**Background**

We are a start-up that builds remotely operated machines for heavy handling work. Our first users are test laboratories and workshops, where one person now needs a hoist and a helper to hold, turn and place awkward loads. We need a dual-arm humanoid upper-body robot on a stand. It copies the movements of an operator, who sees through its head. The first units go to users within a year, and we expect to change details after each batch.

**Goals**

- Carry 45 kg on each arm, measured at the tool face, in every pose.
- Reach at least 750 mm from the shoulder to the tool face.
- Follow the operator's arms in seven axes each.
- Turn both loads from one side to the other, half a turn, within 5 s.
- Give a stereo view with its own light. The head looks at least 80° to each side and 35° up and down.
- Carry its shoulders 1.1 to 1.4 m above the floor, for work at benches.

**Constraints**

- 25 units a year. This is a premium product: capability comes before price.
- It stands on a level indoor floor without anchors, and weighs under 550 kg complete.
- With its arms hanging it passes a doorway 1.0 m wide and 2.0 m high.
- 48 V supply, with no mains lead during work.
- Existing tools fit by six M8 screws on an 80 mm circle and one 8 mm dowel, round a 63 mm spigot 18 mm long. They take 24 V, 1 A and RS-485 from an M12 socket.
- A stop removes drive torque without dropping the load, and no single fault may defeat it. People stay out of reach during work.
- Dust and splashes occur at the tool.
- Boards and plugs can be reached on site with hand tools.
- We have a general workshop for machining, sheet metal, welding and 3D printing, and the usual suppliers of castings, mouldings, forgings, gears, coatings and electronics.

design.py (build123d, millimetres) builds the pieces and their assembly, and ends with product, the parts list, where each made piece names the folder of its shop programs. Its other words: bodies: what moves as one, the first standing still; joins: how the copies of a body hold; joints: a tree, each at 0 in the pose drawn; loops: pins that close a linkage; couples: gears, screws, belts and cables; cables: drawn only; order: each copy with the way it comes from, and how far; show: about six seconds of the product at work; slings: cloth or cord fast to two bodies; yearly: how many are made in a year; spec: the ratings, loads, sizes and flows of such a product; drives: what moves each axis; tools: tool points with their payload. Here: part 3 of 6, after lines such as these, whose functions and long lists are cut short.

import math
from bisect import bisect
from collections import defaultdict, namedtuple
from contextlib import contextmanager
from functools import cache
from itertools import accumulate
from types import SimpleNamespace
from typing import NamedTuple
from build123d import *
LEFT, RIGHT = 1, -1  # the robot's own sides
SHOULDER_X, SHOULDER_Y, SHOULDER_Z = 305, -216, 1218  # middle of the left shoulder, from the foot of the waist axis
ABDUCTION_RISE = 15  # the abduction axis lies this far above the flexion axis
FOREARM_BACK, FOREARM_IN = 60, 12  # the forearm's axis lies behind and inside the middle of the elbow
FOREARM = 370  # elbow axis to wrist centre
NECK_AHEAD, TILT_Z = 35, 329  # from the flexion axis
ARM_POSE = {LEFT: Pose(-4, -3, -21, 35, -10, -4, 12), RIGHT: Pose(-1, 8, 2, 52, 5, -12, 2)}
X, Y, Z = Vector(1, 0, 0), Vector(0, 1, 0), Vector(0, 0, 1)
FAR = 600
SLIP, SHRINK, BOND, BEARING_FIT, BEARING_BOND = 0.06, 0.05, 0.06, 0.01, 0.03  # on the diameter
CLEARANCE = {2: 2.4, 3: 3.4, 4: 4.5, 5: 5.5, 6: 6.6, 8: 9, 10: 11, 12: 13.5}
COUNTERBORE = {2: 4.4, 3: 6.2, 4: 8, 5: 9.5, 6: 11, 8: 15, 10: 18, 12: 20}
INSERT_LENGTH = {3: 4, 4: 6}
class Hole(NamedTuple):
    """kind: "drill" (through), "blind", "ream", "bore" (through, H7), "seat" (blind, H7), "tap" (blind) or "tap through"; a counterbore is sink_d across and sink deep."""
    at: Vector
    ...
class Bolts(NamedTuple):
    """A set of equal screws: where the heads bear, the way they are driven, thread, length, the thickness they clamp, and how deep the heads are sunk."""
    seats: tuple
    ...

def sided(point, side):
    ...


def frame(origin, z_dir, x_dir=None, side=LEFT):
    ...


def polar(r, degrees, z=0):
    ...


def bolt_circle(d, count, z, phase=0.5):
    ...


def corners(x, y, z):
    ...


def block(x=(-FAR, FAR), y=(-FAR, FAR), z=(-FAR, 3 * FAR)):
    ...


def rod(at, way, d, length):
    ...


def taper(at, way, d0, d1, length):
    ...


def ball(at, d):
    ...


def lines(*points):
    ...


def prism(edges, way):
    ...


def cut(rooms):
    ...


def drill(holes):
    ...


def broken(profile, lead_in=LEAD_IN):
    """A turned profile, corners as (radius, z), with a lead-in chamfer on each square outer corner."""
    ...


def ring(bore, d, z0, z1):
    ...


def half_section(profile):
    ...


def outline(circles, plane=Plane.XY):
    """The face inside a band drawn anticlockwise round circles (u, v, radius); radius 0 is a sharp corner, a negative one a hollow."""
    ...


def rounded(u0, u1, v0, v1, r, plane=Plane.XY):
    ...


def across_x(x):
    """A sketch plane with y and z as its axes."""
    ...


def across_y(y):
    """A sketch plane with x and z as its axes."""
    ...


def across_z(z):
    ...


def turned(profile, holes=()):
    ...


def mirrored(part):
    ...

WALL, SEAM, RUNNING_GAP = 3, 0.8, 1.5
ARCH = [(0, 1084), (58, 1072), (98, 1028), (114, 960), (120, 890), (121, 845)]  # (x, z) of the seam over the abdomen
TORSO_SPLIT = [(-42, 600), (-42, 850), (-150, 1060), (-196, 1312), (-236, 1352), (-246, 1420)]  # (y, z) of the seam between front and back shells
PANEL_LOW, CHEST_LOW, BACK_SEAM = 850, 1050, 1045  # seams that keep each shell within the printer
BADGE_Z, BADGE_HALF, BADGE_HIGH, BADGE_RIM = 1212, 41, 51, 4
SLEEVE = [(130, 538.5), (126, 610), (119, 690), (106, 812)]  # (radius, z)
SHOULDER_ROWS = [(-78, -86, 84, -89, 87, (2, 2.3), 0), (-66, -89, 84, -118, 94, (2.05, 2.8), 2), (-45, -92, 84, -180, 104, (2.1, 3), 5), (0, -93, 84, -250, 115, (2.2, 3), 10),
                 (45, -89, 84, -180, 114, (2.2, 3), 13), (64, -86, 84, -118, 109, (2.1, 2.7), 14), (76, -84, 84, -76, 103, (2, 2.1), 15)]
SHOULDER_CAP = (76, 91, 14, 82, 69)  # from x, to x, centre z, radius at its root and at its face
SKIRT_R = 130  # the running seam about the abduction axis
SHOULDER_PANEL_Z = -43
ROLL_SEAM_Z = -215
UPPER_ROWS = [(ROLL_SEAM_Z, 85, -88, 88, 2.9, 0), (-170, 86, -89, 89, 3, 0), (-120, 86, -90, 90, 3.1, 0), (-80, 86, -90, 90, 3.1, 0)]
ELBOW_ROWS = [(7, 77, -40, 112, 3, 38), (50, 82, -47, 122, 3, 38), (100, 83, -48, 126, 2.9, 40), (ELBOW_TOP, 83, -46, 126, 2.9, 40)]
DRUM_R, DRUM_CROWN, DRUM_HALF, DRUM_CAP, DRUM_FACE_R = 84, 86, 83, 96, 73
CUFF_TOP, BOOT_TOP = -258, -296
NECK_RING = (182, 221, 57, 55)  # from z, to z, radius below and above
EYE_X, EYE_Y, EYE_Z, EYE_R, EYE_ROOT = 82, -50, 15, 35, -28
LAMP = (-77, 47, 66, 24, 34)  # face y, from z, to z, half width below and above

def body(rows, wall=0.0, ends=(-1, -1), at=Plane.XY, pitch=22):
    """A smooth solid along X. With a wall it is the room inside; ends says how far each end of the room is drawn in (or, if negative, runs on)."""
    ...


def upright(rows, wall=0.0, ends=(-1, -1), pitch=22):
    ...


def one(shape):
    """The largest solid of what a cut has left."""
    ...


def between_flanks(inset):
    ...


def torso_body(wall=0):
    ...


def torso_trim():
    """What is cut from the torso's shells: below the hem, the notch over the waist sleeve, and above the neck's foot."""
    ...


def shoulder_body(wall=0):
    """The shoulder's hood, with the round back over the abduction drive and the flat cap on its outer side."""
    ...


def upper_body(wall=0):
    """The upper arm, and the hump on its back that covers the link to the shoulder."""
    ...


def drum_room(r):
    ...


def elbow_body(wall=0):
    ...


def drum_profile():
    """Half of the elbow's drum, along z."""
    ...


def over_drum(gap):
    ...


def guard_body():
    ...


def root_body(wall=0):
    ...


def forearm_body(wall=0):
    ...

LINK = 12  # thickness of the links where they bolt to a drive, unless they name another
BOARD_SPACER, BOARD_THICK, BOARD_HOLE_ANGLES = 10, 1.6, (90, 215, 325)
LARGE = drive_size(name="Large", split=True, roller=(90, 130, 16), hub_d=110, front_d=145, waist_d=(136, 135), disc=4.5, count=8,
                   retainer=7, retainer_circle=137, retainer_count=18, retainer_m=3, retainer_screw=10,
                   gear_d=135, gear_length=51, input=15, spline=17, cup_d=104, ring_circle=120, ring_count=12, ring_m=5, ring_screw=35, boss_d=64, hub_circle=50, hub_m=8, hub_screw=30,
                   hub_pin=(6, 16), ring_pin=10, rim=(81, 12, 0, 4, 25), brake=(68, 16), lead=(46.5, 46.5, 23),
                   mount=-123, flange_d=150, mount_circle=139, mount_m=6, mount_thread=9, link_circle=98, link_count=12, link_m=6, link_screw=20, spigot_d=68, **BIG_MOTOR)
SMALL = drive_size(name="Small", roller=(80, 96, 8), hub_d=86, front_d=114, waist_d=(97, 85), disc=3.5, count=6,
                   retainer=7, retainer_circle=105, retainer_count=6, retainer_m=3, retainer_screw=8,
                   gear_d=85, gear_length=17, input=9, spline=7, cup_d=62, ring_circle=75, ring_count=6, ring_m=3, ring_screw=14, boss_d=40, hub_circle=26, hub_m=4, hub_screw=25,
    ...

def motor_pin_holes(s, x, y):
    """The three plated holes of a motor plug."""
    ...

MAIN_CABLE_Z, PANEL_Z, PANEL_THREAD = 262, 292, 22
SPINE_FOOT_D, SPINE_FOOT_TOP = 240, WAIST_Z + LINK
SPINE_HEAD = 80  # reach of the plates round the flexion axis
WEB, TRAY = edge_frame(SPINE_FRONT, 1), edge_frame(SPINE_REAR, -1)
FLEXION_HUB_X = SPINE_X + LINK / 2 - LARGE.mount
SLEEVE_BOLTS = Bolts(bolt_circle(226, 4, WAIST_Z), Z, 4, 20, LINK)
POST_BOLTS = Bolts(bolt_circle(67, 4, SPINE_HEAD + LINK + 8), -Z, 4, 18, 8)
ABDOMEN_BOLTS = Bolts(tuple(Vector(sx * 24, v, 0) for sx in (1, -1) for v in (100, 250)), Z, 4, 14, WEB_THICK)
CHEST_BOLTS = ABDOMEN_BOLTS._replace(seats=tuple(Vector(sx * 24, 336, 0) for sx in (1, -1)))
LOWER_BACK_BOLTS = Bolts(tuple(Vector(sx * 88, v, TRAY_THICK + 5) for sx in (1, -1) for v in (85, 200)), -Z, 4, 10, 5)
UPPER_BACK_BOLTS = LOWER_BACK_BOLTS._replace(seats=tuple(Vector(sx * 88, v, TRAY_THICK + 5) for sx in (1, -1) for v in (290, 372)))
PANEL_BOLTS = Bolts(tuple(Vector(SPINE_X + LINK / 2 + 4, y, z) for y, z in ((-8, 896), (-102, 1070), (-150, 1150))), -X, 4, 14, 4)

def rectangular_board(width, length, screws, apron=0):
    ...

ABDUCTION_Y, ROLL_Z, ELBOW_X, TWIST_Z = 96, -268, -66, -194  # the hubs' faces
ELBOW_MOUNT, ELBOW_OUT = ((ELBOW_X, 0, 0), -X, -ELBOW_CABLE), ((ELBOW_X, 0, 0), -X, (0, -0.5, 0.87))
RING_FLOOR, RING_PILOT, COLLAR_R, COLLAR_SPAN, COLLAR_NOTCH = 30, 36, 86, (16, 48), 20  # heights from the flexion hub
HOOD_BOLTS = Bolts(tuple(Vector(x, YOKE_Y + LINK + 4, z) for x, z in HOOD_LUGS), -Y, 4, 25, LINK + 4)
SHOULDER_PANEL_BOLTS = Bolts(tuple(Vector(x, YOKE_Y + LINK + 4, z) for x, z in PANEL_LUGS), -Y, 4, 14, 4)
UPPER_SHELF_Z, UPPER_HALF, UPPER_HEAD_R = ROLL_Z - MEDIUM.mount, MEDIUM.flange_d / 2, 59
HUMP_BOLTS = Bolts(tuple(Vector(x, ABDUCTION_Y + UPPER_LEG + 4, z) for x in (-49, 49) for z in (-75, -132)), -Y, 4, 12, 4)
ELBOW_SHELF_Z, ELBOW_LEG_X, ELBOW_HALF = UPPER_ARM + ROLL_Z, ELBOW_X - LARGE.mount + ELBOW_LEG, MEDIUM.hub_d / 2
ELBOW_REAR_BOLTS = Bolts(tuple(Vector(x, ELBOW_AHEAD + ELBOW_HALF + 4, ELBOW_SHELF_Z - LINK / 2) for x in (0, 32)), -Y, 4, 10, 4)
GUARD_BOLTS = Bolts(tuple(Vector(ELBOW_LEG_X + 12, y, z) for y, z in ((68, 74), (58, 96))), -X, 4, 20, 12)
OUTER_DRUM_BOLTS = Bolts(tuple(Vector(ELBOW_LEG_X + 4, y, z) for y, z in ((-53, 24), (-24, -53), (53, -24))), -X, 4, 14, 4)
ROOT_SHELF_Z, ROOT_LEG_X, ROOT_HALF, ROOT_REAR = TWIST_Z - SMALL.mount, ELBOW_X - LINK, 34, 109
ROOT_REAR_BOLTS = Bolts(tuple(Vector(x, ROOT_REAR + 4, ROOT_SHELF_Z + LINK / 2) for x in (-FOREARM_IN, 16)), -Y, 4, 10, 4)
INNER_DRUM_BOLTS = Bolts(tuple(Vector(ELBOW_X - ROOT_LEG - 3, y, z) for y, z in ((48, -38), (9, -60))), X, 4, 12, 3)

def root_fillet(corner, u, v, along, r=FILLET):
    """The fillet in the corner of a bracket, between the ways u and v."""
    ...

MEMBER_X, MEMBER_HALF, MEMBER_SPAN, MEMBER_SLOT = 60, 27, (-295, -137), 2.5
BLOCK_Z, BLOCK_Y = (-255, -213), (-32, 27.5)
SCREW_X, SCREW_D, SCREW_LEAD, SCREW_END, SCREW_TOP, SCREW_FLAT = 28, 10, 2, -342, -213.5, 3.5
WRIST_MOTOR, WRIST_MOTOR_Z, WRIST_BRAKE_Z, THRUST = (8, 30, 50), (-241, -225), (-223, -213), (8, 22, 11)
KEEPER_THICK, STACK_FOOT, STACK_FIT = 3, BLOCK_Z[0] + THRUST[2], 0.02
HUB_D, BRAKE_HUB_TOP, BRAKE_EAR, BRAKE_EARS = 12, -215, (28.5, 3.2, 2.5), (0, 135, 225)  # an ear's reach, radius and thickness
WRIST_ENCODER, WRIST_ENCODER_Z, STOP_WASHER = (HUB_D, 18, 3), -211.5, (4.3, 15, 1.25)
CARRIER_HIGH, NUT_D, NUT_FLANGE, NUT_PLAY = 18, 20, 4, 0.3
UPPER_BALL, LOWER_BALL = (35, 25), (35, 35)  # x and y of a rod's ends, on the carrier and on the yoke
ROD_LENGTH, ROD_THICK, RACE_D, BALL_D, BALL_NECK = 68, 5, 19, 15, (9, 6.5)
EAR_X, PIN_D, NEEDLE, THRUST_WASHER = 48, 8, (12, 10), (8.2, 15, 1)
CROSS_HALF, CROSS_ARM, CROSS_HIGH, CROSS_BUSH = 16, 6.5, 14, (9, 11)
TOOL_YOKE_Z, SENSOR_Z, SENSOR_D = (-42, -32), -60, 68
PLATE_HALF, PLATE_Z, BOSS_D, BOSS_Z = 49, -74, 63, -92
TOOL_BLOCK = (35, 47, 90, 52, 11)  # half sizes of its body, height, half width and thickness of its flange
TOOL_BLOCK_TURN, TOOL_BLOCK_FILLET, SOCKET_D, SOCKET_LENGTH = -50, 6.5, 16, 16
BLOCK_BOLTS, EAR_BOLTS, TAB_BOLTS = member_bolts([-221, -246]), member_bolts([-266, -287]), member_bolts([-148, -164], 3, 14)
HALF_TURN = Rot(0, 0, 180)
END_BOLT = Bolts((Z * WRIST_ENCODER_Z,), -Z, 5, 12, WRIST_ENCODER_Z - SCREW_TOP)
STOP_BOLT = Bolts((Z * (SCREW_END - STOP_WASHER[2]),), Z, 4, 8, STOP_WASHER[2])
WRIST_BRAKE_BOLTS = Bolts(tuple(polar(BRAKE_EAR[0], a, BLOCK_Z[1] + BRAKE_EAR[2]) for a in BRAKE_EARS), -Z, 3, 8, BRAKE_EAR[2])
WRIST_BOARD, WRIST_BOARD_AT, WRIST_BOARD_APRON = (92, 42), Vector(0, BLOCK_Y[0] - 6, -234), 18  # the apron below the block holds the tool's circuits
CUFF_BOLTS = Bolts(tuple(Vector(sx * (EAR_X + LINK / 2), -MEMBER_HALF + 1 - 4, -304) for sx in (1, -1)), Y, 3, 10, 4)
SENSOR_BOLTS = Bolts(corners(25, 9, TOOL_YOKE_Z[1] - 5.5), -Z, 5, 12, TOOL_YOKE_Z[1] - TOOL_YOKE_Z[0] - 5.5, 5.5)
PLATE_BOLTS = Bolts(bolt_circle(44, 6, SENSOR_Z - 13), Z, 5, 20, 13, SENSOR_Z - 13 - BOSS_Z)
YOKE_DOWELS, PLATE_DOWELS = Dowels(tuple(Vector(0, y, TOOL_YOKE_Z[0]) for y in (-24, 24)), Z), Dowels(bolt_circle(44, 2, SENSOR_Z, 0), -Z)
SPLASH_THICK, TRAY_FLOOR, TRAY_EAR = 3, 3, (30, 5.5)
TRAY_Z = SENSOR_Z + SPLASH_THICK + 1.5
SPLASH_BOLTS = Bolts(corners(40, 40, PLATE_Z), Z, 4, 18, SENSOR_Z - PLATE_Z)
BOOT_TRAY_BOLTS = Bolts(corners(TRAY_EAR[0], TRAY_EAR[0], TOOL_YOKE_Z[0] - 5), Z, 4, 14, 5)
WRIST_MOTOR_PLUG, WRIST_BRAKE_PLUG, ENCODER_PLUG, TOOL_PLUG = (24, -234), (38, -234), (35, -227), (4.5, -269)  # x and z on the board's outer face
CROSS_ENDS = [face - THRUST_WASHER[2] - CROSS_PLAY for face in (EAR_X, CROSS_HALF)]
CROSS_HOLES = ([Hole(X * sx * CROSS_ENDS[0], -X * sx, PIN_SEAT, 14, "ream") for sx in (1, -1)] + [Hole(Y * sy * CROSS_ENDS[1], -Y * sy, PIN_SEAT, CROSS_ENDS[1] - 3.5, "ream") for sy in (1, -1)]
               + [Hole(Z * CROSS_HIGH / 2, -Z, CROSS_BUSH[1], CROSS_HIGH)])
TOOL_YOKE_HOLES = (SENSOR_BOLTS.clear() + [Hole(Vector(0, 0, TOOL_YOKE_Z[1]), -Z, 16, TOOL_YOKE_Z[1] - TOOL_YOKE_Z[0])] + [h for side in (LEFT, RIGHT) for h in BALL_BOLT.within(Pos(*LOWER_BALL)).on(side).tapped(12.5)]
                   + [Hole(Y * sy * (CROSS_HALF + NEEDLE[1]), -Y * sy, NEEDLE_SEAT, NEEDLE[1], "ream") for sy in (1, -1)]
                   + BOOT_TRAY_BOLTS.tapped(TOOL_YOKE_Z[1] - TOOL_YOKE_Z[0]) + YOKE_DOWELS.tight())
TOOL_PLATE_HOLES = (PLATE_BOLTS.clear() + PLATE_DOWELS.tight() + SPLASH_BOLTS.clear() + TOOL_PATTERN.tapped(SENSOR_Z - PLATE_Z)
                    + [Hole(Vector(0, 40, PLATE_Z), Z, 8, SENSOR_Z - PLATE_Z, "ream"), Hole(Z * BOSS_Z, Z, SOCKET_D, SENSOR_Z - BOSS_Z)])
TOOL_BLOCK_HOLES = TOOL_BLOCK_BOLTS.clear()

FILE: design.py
def make_joint_ball():
    """With a flared foot on its long neck."""
    (foot, top), r, neck, bore = BALL_NECK, BALL_D / 2, 4, 2.55
    waist = math.sqrt(r ** 2 - neck ** 2)
    with BuildPart() as joint:
        section = lines((waist, neck), (top, neck), (top, bore), (-foot, bore), (-foot, 5.5), (0.6 - foot, 5.5), (1.6 - foot, neck), (-waist, neck))
        revolve(Face(Wire([*section, Edge.make_three_point_arc((-waist, neck), (0, r), (waist, neck))])), Axis.X)
    return joint.part


def make_joint_race():
    with BuildPart() as race:
        add(rod(-X * ROD_THICK / 2, X, RACE_D, ROD_THICK))
        cut(Rot(0, 90, 0) * ball((0, 0, 0), BALL_D + 0.1))
    return race.part


def make_wrist_cross():
    (long, short), hub = CROSS_ENDS, 12
    quarter = [(long - 1, CROSS_ARM - 1, 1), (hub + 5, CROSS_ARM + 5, -5), (hub - 2, short - 2, 2)]
    half = quarter + [(-u, v, r) for u, v, r in quarter[::-1]]
    with BuildPart() as cross:
        extrude(outline(half + [(-u, -v, r) for u, v, r in half], across_z(-CROSS_HIGH / 2)), CROSS_HIGH, Z)
        drill(CROSS_HOLES)
    return cross.part


def make_tool_yoke():
    (low, high), (ear, r), face = TOOL_YOKE_Z, TRAY_EAR, LOWER_BALL[0] - BALL_NECK[0]
    wall, back = CROSS_HALF + NEEDLE[1], LOWER_BALL[1] + 6
    with BuildPart() as yoke:
        extrude(outline([(face, back, 0), (-face, back, 0), (-ear, ear, r), (-ear, -ear, r), (ear, -ear, r), (ear, ear, r)], across_z(low)), high - low, Z)
        extrude(outline([(-face, high, 0), (face, high, 0), (face - 2, 5.5, 2), (0, 0, 10), (2 - face, 5.5, 2)], across_y(CROSS_HALF)), back - CROSS_HALF, Y)
        extrude(rounded(9 - face, face - 9, wall, back + 20, 5.5, across_z(high)), 60, Z, mode=Mode.SUBTRACT)
        extrude(outline([(-10, high, 0), (10, high, 0), (0, 0, 10)], across_y(-CROSS_HALF)), NEEDLE[1], -Y)
        drill(TOOL_YOKE_HOLES)
    return yoke.part


def make_force_sensor():
    return turned(broken(ring(14, SENSOR_D, SENSOR_Z, TOOL_YOKE_Z[0])), SENSOR_BOLTS.tapped() + PLATE_BOLTS.tapped() + YOKE_DOWELS.loose() + PLATE_DOWELS.loose())


def make_tool_plate():
    with BuildPart() as plate:
        extrude(rounded(-PLATE_HALF, PLATE_HALF, -PLATE_HALF, PLATE_HALF, 9, across_z(PLATE_Z)), SENSOR_Z - PLATE_Z, Z)
        add(rod(Z * BOSS_Z, Z, BOSS_D, PLATE_Z - BOSS_Z))
        drill(TOOL_PLATE_HOLES)
    return plate.part


def make_splash_plate():
    with BuildPart() as plate:
        extrude(rounded(-PLATE_HALF, PLATE_HALF, -PLATE_HALF, PLATE_HALF, 9, across_z(SENSOR_Z)), SPLASH_THICK, Z)
        cut(rod(Z * SENSOR_Z, Z, SENSOR_D + 2, SPLASH_THICK))
        drill(SPLASH_BOLTS.tapped(SPLASH_THICK))
    return plate.part


def make_tool_block():
    """The angle block that the right wrist carries."""
    a, b, high, flange, thick = TOOL_BLOCK
    low, neck = PLATE_Z - high, PLATE_Z - thick
    with BuildPart() as tool:
        extrude(rounded(-flange, flange, -b, b, 4, across_z(PLATE_Z)), thick, -Z)
        add(block((-a, a), (-b, b), (low, neck)))
        add([root_fillet(Vector(sx * a, -b, neck), X * sx, -Z, Y * 2 * b, TOOL_BLOCK_FILLET) for sx in (1, -1)])
        extrude(rounded(8.5 - b, b - 8.5, low + 12, neck, 6.5, across_x(-flange)), 2 * flange, X, mode=Mode.SUBTRACT)
        cut(rod(Z * PLATE_Z, -Z, BOSS_D + 0.2, thick))
        drill(TOOL_BLOCK_HOLES)
    return tool.part


def make_tool_socket():
    """M12 socket for the tool's own 24 V and its RS-485 pair."""
    return turned([(0, 4), (6, 4), (6, 0), ((SOCKET_D - BOND) / 2, 0), ((SOCKET_D - BOND) / 2, SOCKET_LENGTH), (0, SOCKET_LENGTH)])


def make_ball_screw():
    """Its upper end is machined for the bearing and, with a flat, for the hubs; both ends are tapped."""
    journal, end = (THRUST[0] + BEARING_FIT) / 2, (WRIST_MOTOR[0] - STACK_FIT) / 2
    with BuildPart() as screw:
        revolve(half_section(broken([(0, SCREW_END), (SCREW_D / 2, SCREW_END), (SCREW_D / 2, BLOCK_Z[0]), (journal, BLOCK_Z[0]), (journal, STACK_FOOT - 0.5), (end, STACK_FOOT - 0.2),
                                     (end, SCREW_TOP), (0, SCREW_TOP)], 0.3)), Axis.Z)
        cut(block((SCREW_FLAT - STACK_FIT / 2, FAR), z=(STACK_FOOT - 0.2, 0)))
        drill(END_BOLT.tapped() + STOP_BOLT.tapped())
    return screw.part


def flatted_hub(profile):
    """A turned hub whose bore has the ball screw's flat."""
    heights = [z for _, z in profile]
    with BuildPart() as hub:
        revolve(half_section(profile), Axis.Z)
        add(rod(Z * min(heights), Z, WRIST_MOTOR[0] + 1, max(heights) - min(heights)) & block((SCREW_FLAT, FAR)))
    return hub.part


def make_ball_nut():
    bore, body_r, top = SCREW_D / 2 + 0.05, (NUT_D - BOND) / 2, CARRIER_HIGH / 2
    return turned([(bore, -top), (body_r, -top), (body_r, top), (NUT_D / 2 + 2, top), (NUT_D / 2 + 2, top + NUT_FLANGE), (bore, top + NUT_FLANGE)])


def make_wrist_stator():
    return turned(broken(ring(*WRIST_MOTOR[1:], *WRIST_MOTOR_Z)))


def make_wrist_rotor():
    (bore, d, _), (low, high), hub = WRIST_MOTOR, WRIST_MOTOR_Z, HUB_D / 2
    return flatted_hub([(bore / 2, STACK_FOOT), (hub, STACK_FOOT), (hub, low + 1), (d / 2 - 0.5, low + 1), (d / 2 - 0.5, high), (hub, high), (hub, WRIST_BRAKE_Z[0]), (bore / 2, WRIST_BRAKE_Z[0])])


def make_wrist_brake_disc():
    """The hub, and the friction disc that floats on its splines."""
    low, bore, hub = WRIST_BRAKE_Z[0], WRIST_MOTOR[0] / 2, HUB_D / 2 + 0.5
    return flatted_hub([(bore, low), (hub, low), (hub, low + 1.6), (17, low + 1.6), (17, low + 3.6), (hub, low + 3.6), (hub, BRAKE_HUB_TOP), (bore, BRAKE_HUB_TOP)])

def make_wrist_brake_magnet():
    """Its body centres it in the motor's seat, and its ears lie on the block."""
    (low, high), r, (reach, ear, thick) = WRIST_BRAKE_Z, (WRIST_MOTOR[2] + 0.01) / 2, BRAKE_EAR
    with BuildPart() as magnet:
        revolve(half_section([(7, low), (r, low), (r, high), (7, high), (7, low + 3.7), (17.5, low + 3.7), (17.5, low + 1.5), (7, low + 1.5)]), Axis.Z)
        for angle in BRAKE_EARS:
            extrude(Rot(0, 0, angle) * outline([(r - 7, 0, ear + 2), (reach, 0, ear)], across_z(high)), thick, Z)
        drill(WRIST_BRAKE_BOLTS.clear())
    return magnet.part


def encoder_cap_profile():
    """Centred on the ball screw's end, which it doesn't touch; the encoder ring lies on its collar."""
    bore, r, seat, step_z, floor = WRIST_MOTOR[0] / 2, HUB_D / 2, (HUB_D - BOND) / 2, WRIST_ENCODER_Z, SCREW_TOP + 0.3
    top = step_z + WRIST_ENCODER[2]
    return broken([(bore, BRAKE_HUB_TOP), (r, BRAKE_HUB_TOP), (r, step_z - 1), (r + 1.5, step_z - 1), (r + 1.5, step_z), (seat, step_z), (seat, top), (4.5, top), (4.5, step_z),
                   (CLEARANCE[5] / 2, step_z), (CLEARANCE[5] / 2, floor), (bore, floor)], 0.2)


def make_encoder_cap():
    return turned(encoder_cap_profile())


def make_wrist_read_head():
    with BuildPart() as head:
        add(block((-5, 5), (-19, -9.5), (0, 4.5)))
    return head.part


def make_wrist_board():
    x, z = WRIST_MOTOR_PLUG
    with BuildPart() as board:
        add(rectangular_board(*WRIST_BOARD, corners(42, 17, 0), WRIST_BOARD_APRON))
        drill([hole for side in (1, -1) for hole in motor_pin_holes(SMALL, side * x, z - WRIST_BOARD_AT.Z)])
    return board.part


# ---------------------------------------------------------------- neck and head frame
SERVO_D, SERVO_LENGTH, SERVO_OUT, SERVO_BORE = 40, 40, (24, 7), 8  # hollow-shaft servo; its case's front face is z = 0
PAN_SERVO_Z, PAN_BEARING, PAN_HUB = 200, (30, 42, 7), (76, 223, 231)
POST_FOOT, RING_WEB, STATUS_LIGHT_Z = SPINE_HEAD + LINK, (198, 202), 186
MAST_X, CHEEK_X, BAR_Y, BRACKET_THICK = -16, 53, 30, 8
TILT_SERVO = frame((MAST_X + SERVO_LENGTH, 0, 0), X, Y)
SERVO_FRONT_BOLTS = Bolts(bolt_circle(33, 4, 6), -Z, 3, 12, 6)
SERVO_REAR_BOLTS = Bolts(bolt_circle(31, 4, -SERVO_LENGTH - BRACKET_THICK), Z, 3, 14, BRACKET_THICK)
PAN_BOLTS = Bolts(bolt_circle(17, 4, PAN_HUB[2] - PAN_SERVO_Z), -Z, 3, 30, PAN_HUB[2] - PAN_SERVO_Z - SERVO_OUT[1])
TILT_HUB_LENGTH = CHEEK_X - MAST_X - SERVO_LENGTH - SERVO_OUT[1]
TILT_BOLTS = Bolts(bolt_circle(17, 4, SERVO_OUT[1] + TILT_HUB_LENGTH + BRACKET_THICK), -Z, 3, 35, TILT_HUB_LENGTH + BRACKET_THICK)
MAST_BOLTS = Bolts(tuple(Vector(MAST_X - BRACKET_THICK / 2, y, PAN_HUB[1] + 4.5) for y in (-17, 17)), Z, 4, 14, 3.5, 4.5)
NECK_COVER_BOLTS = [Bolts((polar(PAN_HUB[0] / 2 + 4, a, 227.5),), -polar(1, a), 3, 10, 4) for a in (60, 120)]
CHEEK_BOLTS = Bolts(tuple(Vector(CHEEK_X + BRACKET_THICK / 2, BAR_Y + BRACKET_THICK, z) for z in (6, 36)), -Y, 4, 16, BRACKET_THICK)
CAMERA_BOLTS = Bolts(tuple(Vector(sx * EYE_X + p.X, BAR_Y + BRACKET_THICK, EYE_Z + p.Y) for sx in (1, -1) for p in corners(10, 10, 0)[::3]), -Y, 3, 12, BRACKET_THICK)
CAMERA_THREADS = CAMERA_BOLTS._replace(seats=CAMERA_BOLTS.seats[:2]).within(Pos(-EYE_X, -BAR_Y, -EYE_Z))
FACE_BOLTS = Bolts(tuple(Vector(sx * x, BAR_Y + BRACKET_THICK, z) for sx in (1, -1) for x, z in ((46, 53), (88, 42))), -Y, 4, 16, BRACKET_THICK)
HELMET_BOLTS = Bolts(tuple(Vector(sx * 70, BAR_Y + BRACKET_THICK + 4, 49) for sx in (1, -1)), -Y, 4, 12, 4)
LAMP_BOARD, LAMP_BOARD_AT, LED_X, LAMP_PLUG_X = (76, 18), Vector(0, -50, 57), 12, 24
LAMP_SCREWS, REFLECTOR_LENGTH, MAST_BUSH, CHEEK_BUSH = [(-34, -5.5), (34, -5.5)], 21, (16, 20), (7, 10)
MAST_CABLE_Z = (TILT_Z, 270)
COAX_PLUG, COAX_WINDOW = (4, 14), 12  # the plug passes the servos' bores and the bushes; the bar has a window over each camera's socket
LAMP_BOARD_BOLTS = Bolts(tuple(LAMP_BOARD_AT + Vector(x, BOARD_THICK, z) for x, z in LAMP_SCREWS), -Y, 2.9, 9.5, BOARD_THICK)

PAN_TOP, PAN_SEAT = NECK_RING[1], PAN_BEARING[1] + BEARING_BOND
POST_PROFILE = broken([(24, POST_FOOT), (39, POST_FOOT), (39, POST_FOOT + 8), (28, POST_FOOT + 8), (28, RING_WEB[0]), (25, RING_WEB[0]), (25, PAN_TOP), (PAN_SEAT / 2, PAN_TOP),
                       (PAN_SEAT / 2, PAN_TOP - PAN_BEARING[2]), (19.6, PAN_TOP - PAN_BEARING[2]), (19.6, PAN_SERVO_Z + 6), (13, PAN_SERVO_Z + 6), (13, PAN_SERVO_Z),
                       (SERVO_D / 2 + 0.1, PAN_SERVO_Z), (SERVO_D / 2 + 0.1, PAN_SERVO_Z - 8), (24, PAN_SERVO_Z - 8)])
POST_HOLES = POST_BOLTS.clear() + SERVO_FRONT_BOLTS.within(Pos(0, 0, PAN_SERVO_Z)).clear()
PAN_HUB_PROFILE = broken([(SERVO_BORE / 2, PAN_SERVO_Z + SERVO_OUT[1]), (12.5, PAN_SERVO_Z + SERVO_OUT[1]), (12.5, PAN_TOP - 8), ((PAN_BEARING[0] + BEARING_FIT) / 2, PAN_TOP - 8),
                          ((PAN_BEARING[0] + BEARING_FIT) / 2, PAN_TOP), (16.5, PAN_TOP), (16.5, PAN_HUB[1]), (PAN_HUB[0] / 2, PAN_HUB[1]), (PAN_HUB[0] / 2, PAN_HUB[2]), (SERVO_BORE / 2, PAN_HUB[2])])
PAN_HUB_HOLES = PAN_BOLTS.within(Pos(0, 0, PAN_SERVO_Z)).clear() + MAST_BOLTS.clear() + [h for bolts in NECK_COVER_BOLTS for h in bolts.tapped()]
MAST_HOLES = SERVO_REAR_BOLTS.within(Pos(0, 0, TILT_Z) * TILT_SERVO).clear() + MAST_BOLTS.tapped() + [Hole(Vector(MAST_X, 0, z), -X, MAST_BUSH[1], BRACKET_THICK) for z in MAST_CABLE_Z]
TILT_HUB_PROFILE = broken(ring(SERVO_BORE, SERVO_OUT[0], SERVO_OUT[1], SERVO_OUT[1] + TILT_HUB_LENGTH))
CHEEK_HOLES = TILT_BOLTS.within(TILT_SERVO).clear() + CHEEK_BOLTS.tapped() + [Hole(X * CHEEK_X, X, CHEEK_BUSH[1], BRACKET_THICK)]
BAR_HOLES = (CHEEK_BOLTS.clear() + CAMERA_BOLTS.clear() + FACE_BOLTS.clear() + HELMET_BOLTS.tapped(BRACKET_THICK)
             + [Hole(Vector(sx * EYE_X, BAR_Y + BRACKET_THICK, EYE_Z), -Y, COAX_WINDOW, BRACKET_THICK) for sx in (1, -1)])
NECK_RING_PROFILE = broken([(NECK_RING[2] - 4, NECK_RING[0]), (NECK_RING[2], NECK_RING[0]), (NECK_RING[3], NECK_RING[1]), (NECK_RING[3] - 4, NECK_RING[1]), (NECK_RING[3] - 4, RING_WEB[1]),
                            (25.05, RING_WEB[1]), (25.05, RING_WEB[0]), (NECK_RING[2] - 4, RING_WEB[0])])
BARREL_LENGTH, BARREL_SPIGOT = EYE_ROOT - EYE_Y, 56
BARREL_BOLTS, LENS_HOLE = Bolts(bolt_circle(36, 4, 3), -Z, 2.9, 13, 6), 24
BARREL_HOLES = [Hole(p, -Z, 3.2, BARREL_BOLTS.grip) for p in BARREL_BOLTS.seats]
EYES = [frame((side * EYE_X, EYE_ROOT, EYE_Z), -Y, X) for side in (LEFT, RIGHT)]
BARREL_PROFILE = broken([(9.5, -3), (BARREL_SPIGOT / 2 - 0.1, -3), (BARREL_SPIGOT / 2 - 0.1, 0), (EYE_R, 0), (EYE_R, BARREL_LENGTH), (EYE_R - 3, BARREL_LENGTH), (EYE_R - 3, BARREL_LENGTH - 3), (24, 3), (9.5, 3)])


def make_neck_post():
    return turned(POST_PROFILE, POST_HOLES)


def make_servo_case():
    return turned(broken(ring(SERVO_OUT[0] - 3.9, SERVO_D, -SERVO_LENGTH, 0)), SERVO_FRONT_BOLTS.tapped() + SERVO_REAR_BOLTS.tapped())


def make_servo_output():
    r, bore = SERVO_OUT[0] / 2, SERVO_BORE / 2
    return turned([(bore, -SERVO_LENGTH + 1), (r - 2, -SERVO_LENGTH + 1), (r - 2, 0.1), (r, 0.1), (r, SERVO_OUT[1]), (bore, SERVO_OUT[1])], [h._replace(kind="tap through") for h in PAN_BOLTS.tapped()])


def make_pan_hub():
    return turned(PAN_HUB_PROFILE, PAN_HUB_HOLES)


def make_neck_mast():
    with BuildPart() as mast:
        extrude(outline([(-24, PAN_HUB[2], 0), (24, PAN_HUB[2], 0), (0, TILT_Z, SERVO_D / 2)], across_x(MAST_X)), BRACKET_THICK, -X)
        drill(MAST_HOLES)
    return mast.part


def make_tilt_hub():
    return turned(TILT_HUB_PROFILE, TILT_BOLTS.clear())


def make_head_cheek():
    with BuildPart() as cheek:
        extrude(outline([(0, 0, 13), (BAR_Y, -5, 0), (BAR_Y, 44, 0), (BAR_Y - 13, 41, 3)], across_x(CHEEK_X)), BRACKET_THICK, X)
        drill(CHEEK_HOLES)
    return cheek.part


def make_camera_bar():
    half = [(46, 36, -6), (56, 1, 4), (92, 5, 8), (86, 46, 14)]
    with BuildPart() as bar:
        extrude(outline(half + [(-u, v, r) for u, v, r in half[::-1]], across_y(BAR_Y)), BRACKET_THICK, Y)
        drill(BAR_HOLES)
    return bar.part


def make_camera():
    """Board camera with its lens, looking along -y from the bar's face. Its socket is in the middle of its back, and is drawn with the lead's plug in it."""
    with BuildPart() as camera:
        extrude(rounded(-14.5, 14.5, -14.5, 14.5, 2, across_y(0)), 36, -Y)
        add([rod(-Y * 36, -Y, 18, 28), rod(-Y * 64, -Y, 16, 6), rod((0, 0, 0), Y, *COAX_PLUG)])
        cut(taper(-Y * 70, Y, 12, 7, 2.5))
        drill(CAMERA_THREADS.tapped())
    return camera.part


def make_camera_barrel():
    return turned(BARREL_PROFILE, BARREL_HOLES)


def make_neck_ring():
    return turned(NECK_RING_PROFILE)


def lamp_outline(y, grow=0):
    _, low, high, below, above_half = LAMP
    return outline([(-below, low + 2, 2 + grow), (below, low + 2, 2 + grow), (above_half - 2, high - 6, 2 + grow), (above_half - 6, high - 2, 2 + grow), (6 - above_half, high - 2, 2 + grow),
                    (2 - above_half, high - 6, 2 + grow)], across_y(y))


def make_lamp_window():
    with BuildPart() as window:
        extrude(lamp_outline(LAMP[0]), 2, Y)
    return window.part


def make_lamp_reflector():
    with BuildPart() as reflector:
        extrude(lamp_outline(LAMP[0] + 2), REFLECTOR_LENGTH, Y)
        cut([taper((x, LAMP[0] + 2, LAMP_BOARD_AT.Z - 0.5), Y, 17, 6, REFLECTOR_LENGTH) for x in (LED_X, -LED_X)])
    return reflector.part


def make_lamp_board():
    return rectangular_board(*LAMP_BOARD, LAMP_SCREWS)


# ---------------------------------------------------------------- covers, sintered in nylon
POST_D, INSERT_POST_D, DEEP = 13, 11, 220
VENT_D, VENT_PITCH, VENT_ROWS = 3.6, 4.8, 6.4
FAN, FAN_THICK, FAN_HOLES = 40, 10, 32
SHOULDER_VENT, UPPER_VENT, ELBOW_VENT = [(9, -39), (63, -39), (63, 10), (9, 14)], [(2, -204), (62, -204), (62, -154), (-26, -160)], [(20, 72), (66, 64), (14, 132), (10, 108)]
UPPER_SEAM, HOOD_SEAM = ((-66, -104), (0, ROLL_SEAM_Z + 0.5)), ((-76, -62), (-54, -108))  # the slanting seam of the left upper arm and its run up to the collar, as grooves
SHOULDER_FAN, UPPER_FAN, ELBOW_FAN = Vector(36, -71, -13), Vector(24, -74, -180), Vector(24, -34, 108)  # middles of their front faces
TORSO_FANS = [Vector(x, 58, 1190) for x in (26, -26)]  # seen from behind
STOP_AT, STOP_PAD = frame((0, -13, 1132), (0, 0.92, 0.39), X), (44, 10, 6)  # the stop button between the shoulder blades; its pad's diameter, depth and wall
GROOVE, SHOULDER_CAP_SEAM, DRUM_CAP_SEAM, ELBOW_SEAM = 1, 67, 72, -3  # width and depth of the seams that are drawn as grooves, and their x
HOOD_SPLIT, UPPER_SPLIT, ELBOW_SPLIT, ROOT_SPLIT = 8, 12, 24, 46
CHEST_SEAM, DOME_SEAM = (-263, 1290, 1362), 9  # y, from z and to z of the seam over each shoulder; the neck dome's seam above the tilt axis
FLANK_SLOT, FLANK_BOSS = ((-122, 1002), (-42, 910), 2), 3  # ends (y, z) and width of the slot along each flank; how far the boss over the flexion drive stands beyond its hub
CAP_HOLE_D, SHOULDER_CAP_HOLE, DRUM_CAP_HOLE = 3, (-74, 28), (-77, -9)  # y and z, in the caps' chamfers
WARNING_SIGN, WARNING_SIGN_Z = (22, 38, 3, 1), -35  # half width and height between the middles of its round corners, their radius, thickness; it lies on the shoulder's flat cap, above the gap
ROOT_LIP = (26, -108, 2.5)  # half length, z and height of the rib under the elbow's drum
CUFF_WINDOW = [(-9, 12, 5), (-9, -26, 5), (10, -26, 5), (2, 12, 5)]  # up the arm, and round the cuff toward its middle
HEAD_HOLES = [((88, 3, 56), (2, -1, 0), 6), ((62, 27, -18), (0, 0, -1), 5)]  # inner end, way and diameter: in each temple, and under each cheek
BAND_LOCK = (7, (-21, -7), 10)  # thickness, y and half height of the lower band clamp's lock


def clamshell(y, *places):
    """Screws from behind that draw a front shell onto its rear one."""
    return Bolts(tuple(Vector(x, y + 4, z) for x, z in places), -Y, 4, 12, 4)


UPPER_BOLTS = clamshell(UPPER_SPLIT, (-69, -150), (69, -150), (-69, -200), (69, -200))
ELBOW_BOLTS = clamshell(ELBOW_SPLIT, (-66, 142), (66, 142), (-66, 99))
ROOT_BOLTS = clamshell(ROOT_SPLIT, (-FOREARM_IN - 58, -123), (-FOREARM_IN + 58, -123))
COLLAR_BOLTS = clamshell(-190, (-84, 1294), (84, 1294))
BOOT_COLLAR, BOOT_TRAY, BOOT_WALL, BOOT_FOLDS = (140, 128, 44, -314), (126, 116, 36, -40), 2, 5  # width, depth, corner radius, z of the free end
BOOT_CREST, BOOT_ROOT, BAND_THICK, LOWER_BAND_Z = 9, -3, 0.6, (SENSOR_Z + BOOT_TRAY[3]) / 2
SQUEEZED_WALL = 0.85 * BOOT_WALL  # under the band clamps
LOWER_BAND_BOLTS = [Bolts((Vector(BOOT_TRAY[0] / 2 + SQUEEZED_WALL + BAND_THICK, 0, LOWER_BAND_Z),), -X, 2.9, 9.5, SQUEEZED_WALL + BAND_THICK).on(side) for side in (LEFT, RIGHT)]


def posts(*sets):
    """Bosses of a cover that is screwed on from outside."""
    return [rod(p, -bolts.way, POST_D, DEEP) for bolts in sets for p in bolts.mouths()]


def wells(*sets):
    """The holes in those bosses: the heads lie deep, on a floor."""
    return [room for bolts in sets for p in bolts.seats for room in (rod(p, -bolts.way, COUNTERBORE[bolts.m], DEEP), rod(p, bolts.way, CLEARANCE[bolts.m], bolts.grip))]


def insert_posts(*sets):
    return [rod(p, bolts.way, INSERT_POST_D, DEEP) for bolts in sets for p in bolts.mouths()]


def insert_holes(*sets):
    return [room for bolts in sets for p in bolts.mouths() for room in (rod(p, bolts.way, bolts.m + 1, INSERT_LENGTH[bolts.m]), rod(p, bolts.way, bolts.m + 0.4, bolts.length - bolts.grip + 1.5))]


def fan_bolts(at):
    return Bolts(tuple(at + Vector(s * FAN_HOLES / 2, FAN_THICK, s * FAN_HOLES / 2) for s in (1, -1)), -Y, 2.9, 16, FAN_THICK)


def tapping_posts(bolts):
    return [rod(p, bolts.way, 7.5, DEEP) for p in bolts.mouths()]


def tapping_holes(bolts):
    return [rod(p, bolts.way, 2.3, bolts.length - bolts.grip + 1) for p in bolts.mouths()]


def vent(patch, fan, depth):
    """Small holes in slanting rows, within a convex patch (x, z) of a cover's front."""
    edges = list(zip(patch, patch[1:] + patch[:1]))
    turn = math.copysign(1, sum(a[0] * b[1] - a[1] * b[0] for a, b in edges))
    grid = [Vector(*patch[0]) + polar(i * VENT_PITCH, 45) + polar(j * VENT_ROWS, 135) for i in range(-20, 21) for j in range(-16, 17)]
    inside = [p for p in grid if all(turn * (Vector(*b) - Vector(*a)).normalized().cross(p - Vector(*a)).Z > 1 for a, b in edges)]
    return [rod((p.X, depth, p.Y), -Y, VENT_D, 90) for p in inside if all(math.dist((p.X, p.Y), (q.X, q.Z)) > 6.4 for q in fan_bolts(fan).seats)]


def hollow(skin, room, region, bosses=()):
    """The part of a skin that lies in a region, less its room, with the bosses left standing in it."""
    return one(one(skin & region).cut(room.cut(*bosses) if bosses else room))


def seam_groove(x, floor):
    """A groove round a cover at x, down to a body that lies a little under its skin."""
    return block((x - GROOVE / 2, x + GROOVE / 2), (-200, 200), (-200, 200)).cut(floor)


def side_view(points):
    """All that lies within an outline (y, z), seen from the side."""
    return prism(lines(*[(-FAR, y, z) for y, z in points + points[:1]]), X * 2 * FAR)


def torso_half(way):
    return side_view(TORSO_SPLIT + [(way * FAR, TORSO_SPLIT[-1][1]), (way * FAR, TORSO_SPLIT[0][1])])


def under_arch(grow):
    curve = [Vector(x + grow * (z < 1050), 0, z + grow * (z > 1000)) for x, z in ARCH]
    points = [sided(p, RIGHT) for p in curve[:0:-1]] + curve
    return prism([Edge.make_spline(points), Edge.make_line(points[-1], points[0])], -Y * FAR)


def on_flank(gap):
    """The room of the side panels above the hips."""
    return block(z=(PANEL_LOW - gap, 1400), x=(-300, 300)).cut(between_flanks(5 + gap))


def lay(shell, side=LEFT):
    """How a large shell lies in the printer's chamber."""
    x, y, z = {"chest": (0, 0, 45), "abdomen": (15, 0, 0), "upper back": (-90, -10, -90), "side panel": (-5, -40, -20)}[shell]
    return Rot(x, side * y, side * z)


def make_chest_badge():
    corners_of = [(0, BADGE_HIGH), (-BADGE_HALF, BADGE_HIGH / 2), (-BADGE_HALF, -BADGE_HIGH / 2), (0, -BADGE_HIGH), (BADGE_HALF, -BADGE_HIGH / 2), (BADGE_HALF, BADGE_HIGH / 2)]
    plate, field = (Solid.extrude(outline([(0.86 * x, BADGE_Z + 0.88 * z, 6 - inset) for x, z in corners_of], across_y(-300)), -Y * 30) for inset in (0, BADGE_RIM))
    with BuildPart() as badge:
        add(one(Pos(0, -2.5, 0) * torso_body() & plate).cut(Pos(0, -0.05, 0) * torso_body()))
        cut(field.cut(Pos(0, -1.5, 0) * torso_body()))
    return badge.part


def make_chest_shell():
    web = CHEST_BOLTS.within(WEB)
    region = one(one(torso_half(-1) & block(z=(CHEST_LOW, 1500))).cut(on_flank(SEAM), under_arch(1.6), torso_trim()[2]).fuse(*[rod(p, -Y, INSERT_POST_D, 30) for p in COLLAR_BOLTS.mouths()]))
    with BuildPart() as chest:
        shell = hollow(torso_body(), torso_body(WALL), region, insert_posts(web, COLLAR_BOLTS))
        y, *span = CHEST_SEAM
        seam = block((-200, 200), (y, y + GROOVE), span).cut(Pos(0, 0, -GROOVE) * torso_body())
        add(lay("chest") * one(shell.cut(*insert_holes(web, COLLAR_BOLTS), *seam.solids())))
    return chest.part


def make_abdomen_panel():
    web = ABDOMEN_BOLTS.within(WEB)
    region = one(one(torso_half(-1) & under_arch(0).fuse(block(z=(650, PANEL_LOW - SEAM)))).cut(*torso_trim()[:2]))
    with BuildPart() as abdomen:
        add(lay("abdomen") * one(hollow(torso_body(), torso_body(WALL), region, insert_posts(web)).cut(*insert_holes(web))))
    return abdomen.part


def make_upper_back_cover():
    tray = UPPER_BACK_BOLTS.within(TRAY)
    region = one(one(torso_half(1) & block(z=(BACK_SEAM, 1500))).cut(on_flank(SEAM), torso_trim()[2]))
    fans = [fan_bolts(at).within(HALF_TURN) for at in TORSO_FANS]
    air = [HALF_TURN * hole for at in TORSO_FANS for hole in vent([(at.X + p.X, at.Z + p.Y) for p in bolt_circle(FAN + 4, 8, 0)], at, at.Y)]
    with BuildPart() as back:
        shell = hollow(torso_body(), torso_body(WALL), region, posts(tray, COLLAR_BOLTS) + [post for fan in fans for post in tapping_posts(fan)])
        shell = one(shell.fuse(STOP_AT * rod((0, 0, 0), -Z, *STOP_PAD[:2])))
        button = [STOP_AT * rod(Z, -Z, PANEL_THREAD + 0.4, 20), STOP_AT * rod(-Z * STOP_PAD[2], -Z, STOP_PAD[0] - 8, 20)]
        add(lay("upper back") * one(shell.cut(*wells(tray, COLLAR_BOLTS), *air, *button, *[hole for fan in fans for hole in tapping_holes(fan)])))
    return back.part


def make_lower_back_cover():
    tray = LOWER_BACK_BOLTS.within(TRAY)
    region = one(one(torso_half(1) & block(z=(650, BACK_SEAM - SEAM))).cut(on_flank(SEAM), torso_trim()[0]))
    with BuildPart() as back:
        add(one(hollow(torso_body(), torso_body(WALL), region, posts(tray)).cut(*wells(tray))))
    return back.part


@cache
def make_left_side_panel():
    """The flank, and the tail of the chest that runs down beside the abdomen."""
    tail = one(torso_half(-1) & block(x=(0, 300), z=(PANEL_LOW, CHEST_LOW - SEAM))).cut(under_arch(1.6))
    region = one(one(on_flank(0) & block(x=(0, 300))).fuse(tail, *posts(PANEL_BOLTS)))
    with BuildPart() as panel:
        shell = hollow(torso_body(), torso_body(WALL), region, posts(PANEL_BOLTS))
        hub, (upper, lower, width) = Vector(FLEXION_HUB_X, SHOULDER_Y, SHOULDER_Z), FLANK_SLOT
        boss = one(rod(hub + X * FLANK_BOSS, -X, LARGE.front_d + 3 + 2 * WALL, 30).cut(between_flanks(2)))
        slot = Solid.extrude(outline([(*upper, width / 2), (*lower, width / 2)], across_x(100)), X * 100).cut(between_flanks(1.5))
        add(lay("side panel") * one(one(shell.fuse(boss)).cut(*wells(PANEL_BOLTS), rod(hub, -X, LARGE.front_d + 3, 40), rod(hub, X, LARGE.hub_d + 4, 10), slot)))
    return panel.part


def make_right_side_panel():
    return mirrored(make_left_side_panel())


def make_waist_sleeve():
    outside, inside = ([(r - w, 0, z) for r, z in SLEEVE] for w in (0, WALL))
    wall = [Edge.make_spline(outside), Edge.make_line(outside[-1], inside[-1]), Edge.make_spline(inside[::-1]), Edge.make_line(inside[0], outside[0])]
    with BuildPart() as sleeve:
        revolve(Face(Wire(wall)), Axis.Z)
        revolve(half_section(ring(212, 253, SPINE_FOOT_TOP, SPINE_FOOT_TOP + 10)), Axis.Z)
        cut(insert_holes(SLEEVE_BOLTS))
    return sleeve.part


def make_shoulder_collar():
    """The broad ring between torso and shoulder. In the armpit, at +x, it is notched for the upper arm"""
    (low, high), bore, axis = COLLAR_SPAN, LARGE.hub_d / 2 + 0.15, Vector(-ABDUCTION_RISE, -FAR / 2, SHOULDER_X - FLEXION_HUB_X)
    skin, room = (turned([(bore + w, low + w), (COLLAR_R - 6 - w / 3, low + w), (COLLAR_R - w, low + 5 + w / 2), (COLLAR_R - w, high + w), (bore + w, high + w)])
                  .cut(block((0, 100), z=(COLLAR_NOTCH - 2 * w, 100)).cut(rod(axis, Y, 2 * (SKIRT_R - w), FAR))) for w in (0, WALL))
    with BuildPart() as ring_cover:
        add(one(one(skin).cut(room)))
        cut(rod(Z * RING_FLOOR, Z, 2 * (bore + WALL) + 0.2, high))
    return ring_cover.part


def outer_panel_region(gap):
    return block(x=(-gap, 300), z=(SHOULDER_PANEL_Z - gap, 300))


def slanting_groove(seam, floor):
    """A groove in a cover's front between two places (x, z), down to a body that lies a little under its skin."""
    (x0, z0), (x1, z1) = seam
    return one(prism(lines((x0, -30, z0), (x1, -30, z1), (x1 + 1.4, -30, z1), (x0 + 1.4, -30, z0), (x0, -30, z0)), -Y * 80).cut(floor))


@cache
def shoulder_front():
    with BuildPart() as shell:
        add(hollow(shoulder_body(), shoulder_body(WALL), block(y=(-300, HOOD_SPLIT)).cut(outer_panel_region(2 * SEAM)), insert_posts(HOOD_BOLTS)))
        cut(insert_holes(HOOD_BOLTS))
    return shell.part


def make_left_shoulder_front():
    with BuildPart() as shell:
        add(shoulder_front())
        cut(slanting_groove(HOOD_SEAM, body(SHOULDER_ROWS, GROOVE)))
    return shell.part


@cache
def make_left_shoulder_rear():
    rib = block((-90, -LARGE.front_d / 2 - 2.5), (62, 100))  # bridges the neck between the two round openings
    bosses = [rod(p - Y * 4, Y, POST_D, DEEP) for p in HOOD_BOLTS.seats]
    region = one(block(y=(HOOD_SPLIT + SEAM / 2, 300)).cut(outer_panel_region(2 * SEAM)).fuse(*bosses))
    with BuildPart() as shell:
        add(hollow(shoulder_body(), shoulder_body(WALL), region, [*bosses, rib]))
        cut(wells(HOOD_BOLTS))
    return shell.part


@cache
def make_left_shoulder_panel():
    fan = fan_bolts(SHOULDER_FAN)
    with BuildPart() as panel:
        add(hollow(shoulder_body(), shoulder_body(WALL), outer_panel_region(0), posts(SHOULDER_PANEL_BOLTS) + tapping_posts(fan)))
        cut(wells(SHOULDER_PANEL_BOLTS) + tapping_holes(fan) + vent(SHOULDER_VENT, SHOULDER_FAN, -60) + [rod((SHOULDER_CAP[0], *SHOULDER_CAP_HOLE), X, CAP_HOLE_D, 20)])
        cut(seam_groove(SHOULDER_CAP_SEAM, body(SHOULDER_ROWS, GROOVE)))
    return panel.part


def make_warning_sign():
    half, high, r, thick = WARNING_SIGN
    with BuildPart() as sign:
        extrude(outline([(-half, 0, r), (half, 0, r), (0, high, r)]), thick, Z)
    return sign.part


@cache
def upper_arm_front():
    fan = fan_bolts(UPPER_FAN)
    with BuildPart() as shell:
        add(hollow(upper_body(), upper_body(WALL), block(y=(-300, UPPER_SPLIT)), insert_posts(UPPER_BOLTS) + tapping_posts(fan)))
        cut(insert_holes(UPPER_BOLTS) + tapping_holes(fan) + vent(UPPER_VENT, UPPER_FAN, -60))
    return shell.part


def make_left_upper_arm_front():
    with BuildPart() as shell:
        add(upper_arm_front())
        cut(slanting_groove(UPPER_SEAM, Pos(0.6, 1, 0) * upright(UPPER_ROWS)) & block(z=(ROLL_SEAM_Z + 1, 0)))
    return shell.part


def make_upper_arm_rear():
    with BuildPart() as shell:
        add(hollow(upper_body(), upper_body(WALL), block(y=(UPPER_SPLIT, 300)), posts(HUMP_BOLTS, UPPER_BOLTS)))
        cut(wells(HUMP_BOLTS, UPPER_BOLTS) + [block((-UPPER_HALF - 1, UPPER_HALF + 1), (0, ABDUCTION_Y), (-142, -100))])
    return shell.part


def elbow_cable_way():
    """Where the trunk turns from the elbow link's bush into the drum, under the guard."""
    return frame(*ELBOW_MOUNT) * block((-100, -68), (-5, 5), (LARGE.mount - 31, LARGE.mount))


def round_drum(region):
    return one(region.cut(drum_room(DRUM_CROWN + RUNNING_GAP)))


@cache
def make_left_elbow_front():
    fan = fan_bolts(ELBOW_FAN)
    with BuildPart() as shell:
        add(hollow(elbow_body(), elbow_body(WALL), round_drum(block((-200, 200), (-80, ELBOW_SPLIT), (0, 200))), insert_posts(ELBOW_BOLTS) + tapping_posts(fan)))
        cut(insert_holes(ELBOW_BOLTS) + tapping_holes(fan) + vent(ELBOW_VENT, ELBOW_FAN, -15))
        cut(seam_groove(ELBOW_SEAM, upright(ELBOW_ROWS, GROOVE)))
    return shell.part


@cache
def make_left_elbow_rear():
    with BuildPart() as shell:
        add(hollow(elbow_body(), elbow_body(WALL), round_drum(block((-200, 200), (ELBOW_SPLIT, 200), (0, 200))), posts(ELBOW_REAR_BOLTS, ELBOW_BOLTS, GUARD_BOLTS)))
        cut(wells(ELBOW_REAR_BOLTS, ELBOW_BOLTS, GUARD_BOLTS) + [elbow_cable_way()])
    return shell.part


@cache
def make_left_elbow_guard():
    with BuildPart() as guard:
        add(one(one(guard_body().cut(Pos(0.1, 0, 0.5) * elbow_body())).cut(over_drum(1))))
        cut(wells(GUARD_BOLTS) + [elbow_cable_way()])
    return guard.part


def drum_cover(way, bolts, *slots):
    with BuildPart() as cover:
        add(Rot(0, 90 * way, 0) * Solid.revolve(half_section(drum_profile()), 360, Axis.Z))
        add([rod(p, -bolts.way, POST_D, DRUM_CAP - 1 - abs(p.X)) for p in bolts.mouths()])
        cut(wells(bolts) + [*slots, rod((way * DRUM_HALF, *DRUM_CAP_HOLE), X * way, CAP_HOLE_D, 20), seam_groove(way * DRUM_CAP_SEAM, drum_room(DRUM_R - GROOVE / 2))])
    return cover.part

@cache
def make_left_outer_drum():
    return drum_cover(1, OUTER_DRUM_BOLTS, block((0, ELBOW_LEG_X + 4), (-9, 100), (20, 100)).cut(drum_room(78)), elbow_cable_way())


@cache
def make_left_inner_drum():
    return drum_cover(-1, INNER_DRUM_BOLTS, block((ROOT_LEG_X - 9, 0), (8, 100), (-100, -18)).cut(drum_room(78)))


@cache
def make_left_forearm_root_front():
    with BuildPart() as shell:
        add(hollow(root_body(), root_body(WALL), round_drum(block((-200, 200), (-80, ROOT_SPLIT), (-200, 0))), insert_posts(ROOT_BOLTS)))
        half, z, r = ROOT_LIP
        add(one(Pos(0, -r, 0) * root_body() & Solid.extrude(rounded(-FOREARM_IN - half, half - FOREARM_IN, z - r, z + r, 0.8 * r, across_y(10)), -Y * 30)).cut(Pos(0, 1, 0) * root_body()))
        cut(insert_holes(ROOT_BOLTS))
    return shell.part


@cache
def make_left_forearm_root_rear():
    with BuildPart() as shell:
        add(hollow(root_body(), root_body(WALL), round_drum(block((-200, 200), (ROOT_SPLIT, 200), (-200, 0))), posts(ROOT_REAR_BOLTS, ROOT_BOLTS)))
        cut(wells(ROOT_REAR_BOLTS, ROOT_BOLTS))
    return shell.part


def forearm_shell_region(way, gap=0):
    near, far = MEMBER_HALF + SEAM / 2 - gap, 200
    return Solid.extrude(rounded(*sorted((way * near, way * far)), CUFF_TOP - gap, 100, 26 + gap, across_x(-200)), X * 400)


def tab_bolts(way):
    return [b._replace(seats=tuple(p for p in b.seats if p.Y * way > 0)) for b in (TAB_BOLTS, TAB_BOLTS.within(HALF_TURN))]


def forearm_shell(way):
    """Its tabs lie behind the side members."""
    tabs = [block(sorted((sx * (MEMBER_X - 7), sx * MEMBER_X)), sorted((way * 16, way * 90)), (-169, -143)) for sx in (1, -1)]
    with BuildPart() as shell:
        add(hollow(forearm_body(), forearm_body(WALL), one(forearm_shell_region(way).fuse(*tabs)), tabs))
        cut(insert_holes(*tab_bolts(way)))
    return shell.part


def make_forearm_front():
    return forearm_shell(-1)


def make_forearm_rear():
    return forearm_shell(1)


def collar(size, z, inset=0):
    width, depth, r, _ = size
    return rounded(inset - width / 2, width / 2 - inset, inset - depth / 2, depth / 2 - inset, r - inset, across_z(z))


def make_wrist_cuff():
    region = one(block((-150, 150), (-150, 150), (-350, CUFF_TOP + 20)).cut(forearm_shell_region(1, 2 * SEAM), forearm_shell_region(-1, 2 * SEAM)))
    members = [block(sorted((sx * 40, sx * 100)), (-MEMBER_HALF - 0.4, MEMBER_HALF + 0.4), (MEMBER_SPAN[0] - 0.3, 0)) for sx in (1, -1)]
    window = Solid.extrude(frame((22, -26, -277), (0.62, -0.78, 0), Z) * outline(CUFF_WINDOW), Vector(0.62, -0.78, 0) * 80)
    with BuildPart() as cuff:
        add(one(forearm_body() & region).cut(forearm_body(WALL)))
        extrude(collar(BOOT_COLLAR, BOOT_TOP), BOOT_TOP - BOOT_COLLAR[3], -Z)
        extrude(collar(BOOT_COLLAR, BOOT_TOP + 4, WALL), 30, -Z, mode=Mode.SUBTRACT)
        add([rod(p, -Y, 10, 21) for p in CUFF_BOLTS.mouths()])
        cut(members + [window, window.mirror(Plane.YZ)] + wells(CUFF_BOLTS))
    return cuff.part


def make_boot_tray():
    with BuildPart() as tray:
        extrude(collar(BOOT_TRAY, SENSOR_Z), BOOT_TRAY[3] - SENSOR_Z, Z)
        extrude(collar(BOOT_TRAY, TRAY_Z + TRAY_FLOOR, WALL), 30, Z, mode=Mode.SUBTRACT)
        extrude(collar(BOOT_TRAY, TRAY_Z, WALL), 30, -Z, mode=Mode.SUBTRACT)
        add([rod(p, -Z, POST_D - 1, TOOL_YOKE_Z[0] - TRAY_Z) for p in BOOT_TRAY_BOLTS.mouths()])
        add([rod(b.mouths()[0] + b.way, b.way, 7.5, 9) for b in LOWER_BAND_BOLTS])
        cut(wells(BOOT_TRAY_BOLTS) + [room for b in LOWER_BAND_BOLTS for room in tapping_holes(b)] + [rod(Z * (SENSOR_Z - 1), Z, SENSOR_D + 3, 10)])
    return tray.part


def bellows_body(side, grow, past=0):
    """The bellows' inside, or with its wall its outside, as it lies on the bent wrist."""
    q, top, bottom = ARM_POSE[side], BOOT_COLLAR[3] + FOREARM, BOOT_TRAY[3] + 2
    rings = [(0, BOOT_TOP + FOREARM - 0.5 + past, 0)]
    rings += [(k / (2 * BOOT_FOLDS), top + (bottom - top) * k / (2 * BOOT_FOLDS), BOOT_CREST if k % 2 else BOOT_ROOT * (0 < k < 2 * BOOT_FOLDS)) for k in range(2 * BOOT_FOLDS + 1)] + [(1, SENSOR_Z - past, 0)]
    wires = []
    for share, z, crest in rings:
        bend = Pos(0, 0, -FOREARM) * Rot(-q.wrist * share, 0, 0) * Rot(0, q.deviation * share, 0)
        wires.append((bend * collar([a + (b - a) * share for a, b in zip(BOOT_COLLAR, BOOT_TRAY)], z, -crest - grow)).outer_wire())
    return Solid.make_loft(wires, ruled=True)


def band_holes(at):
    return [rod(b.seats[0] - b.way, b.way, 3.2, 5) for b in (bolts.within(at) for bolts in LOWER_BAND_BOLTS)]
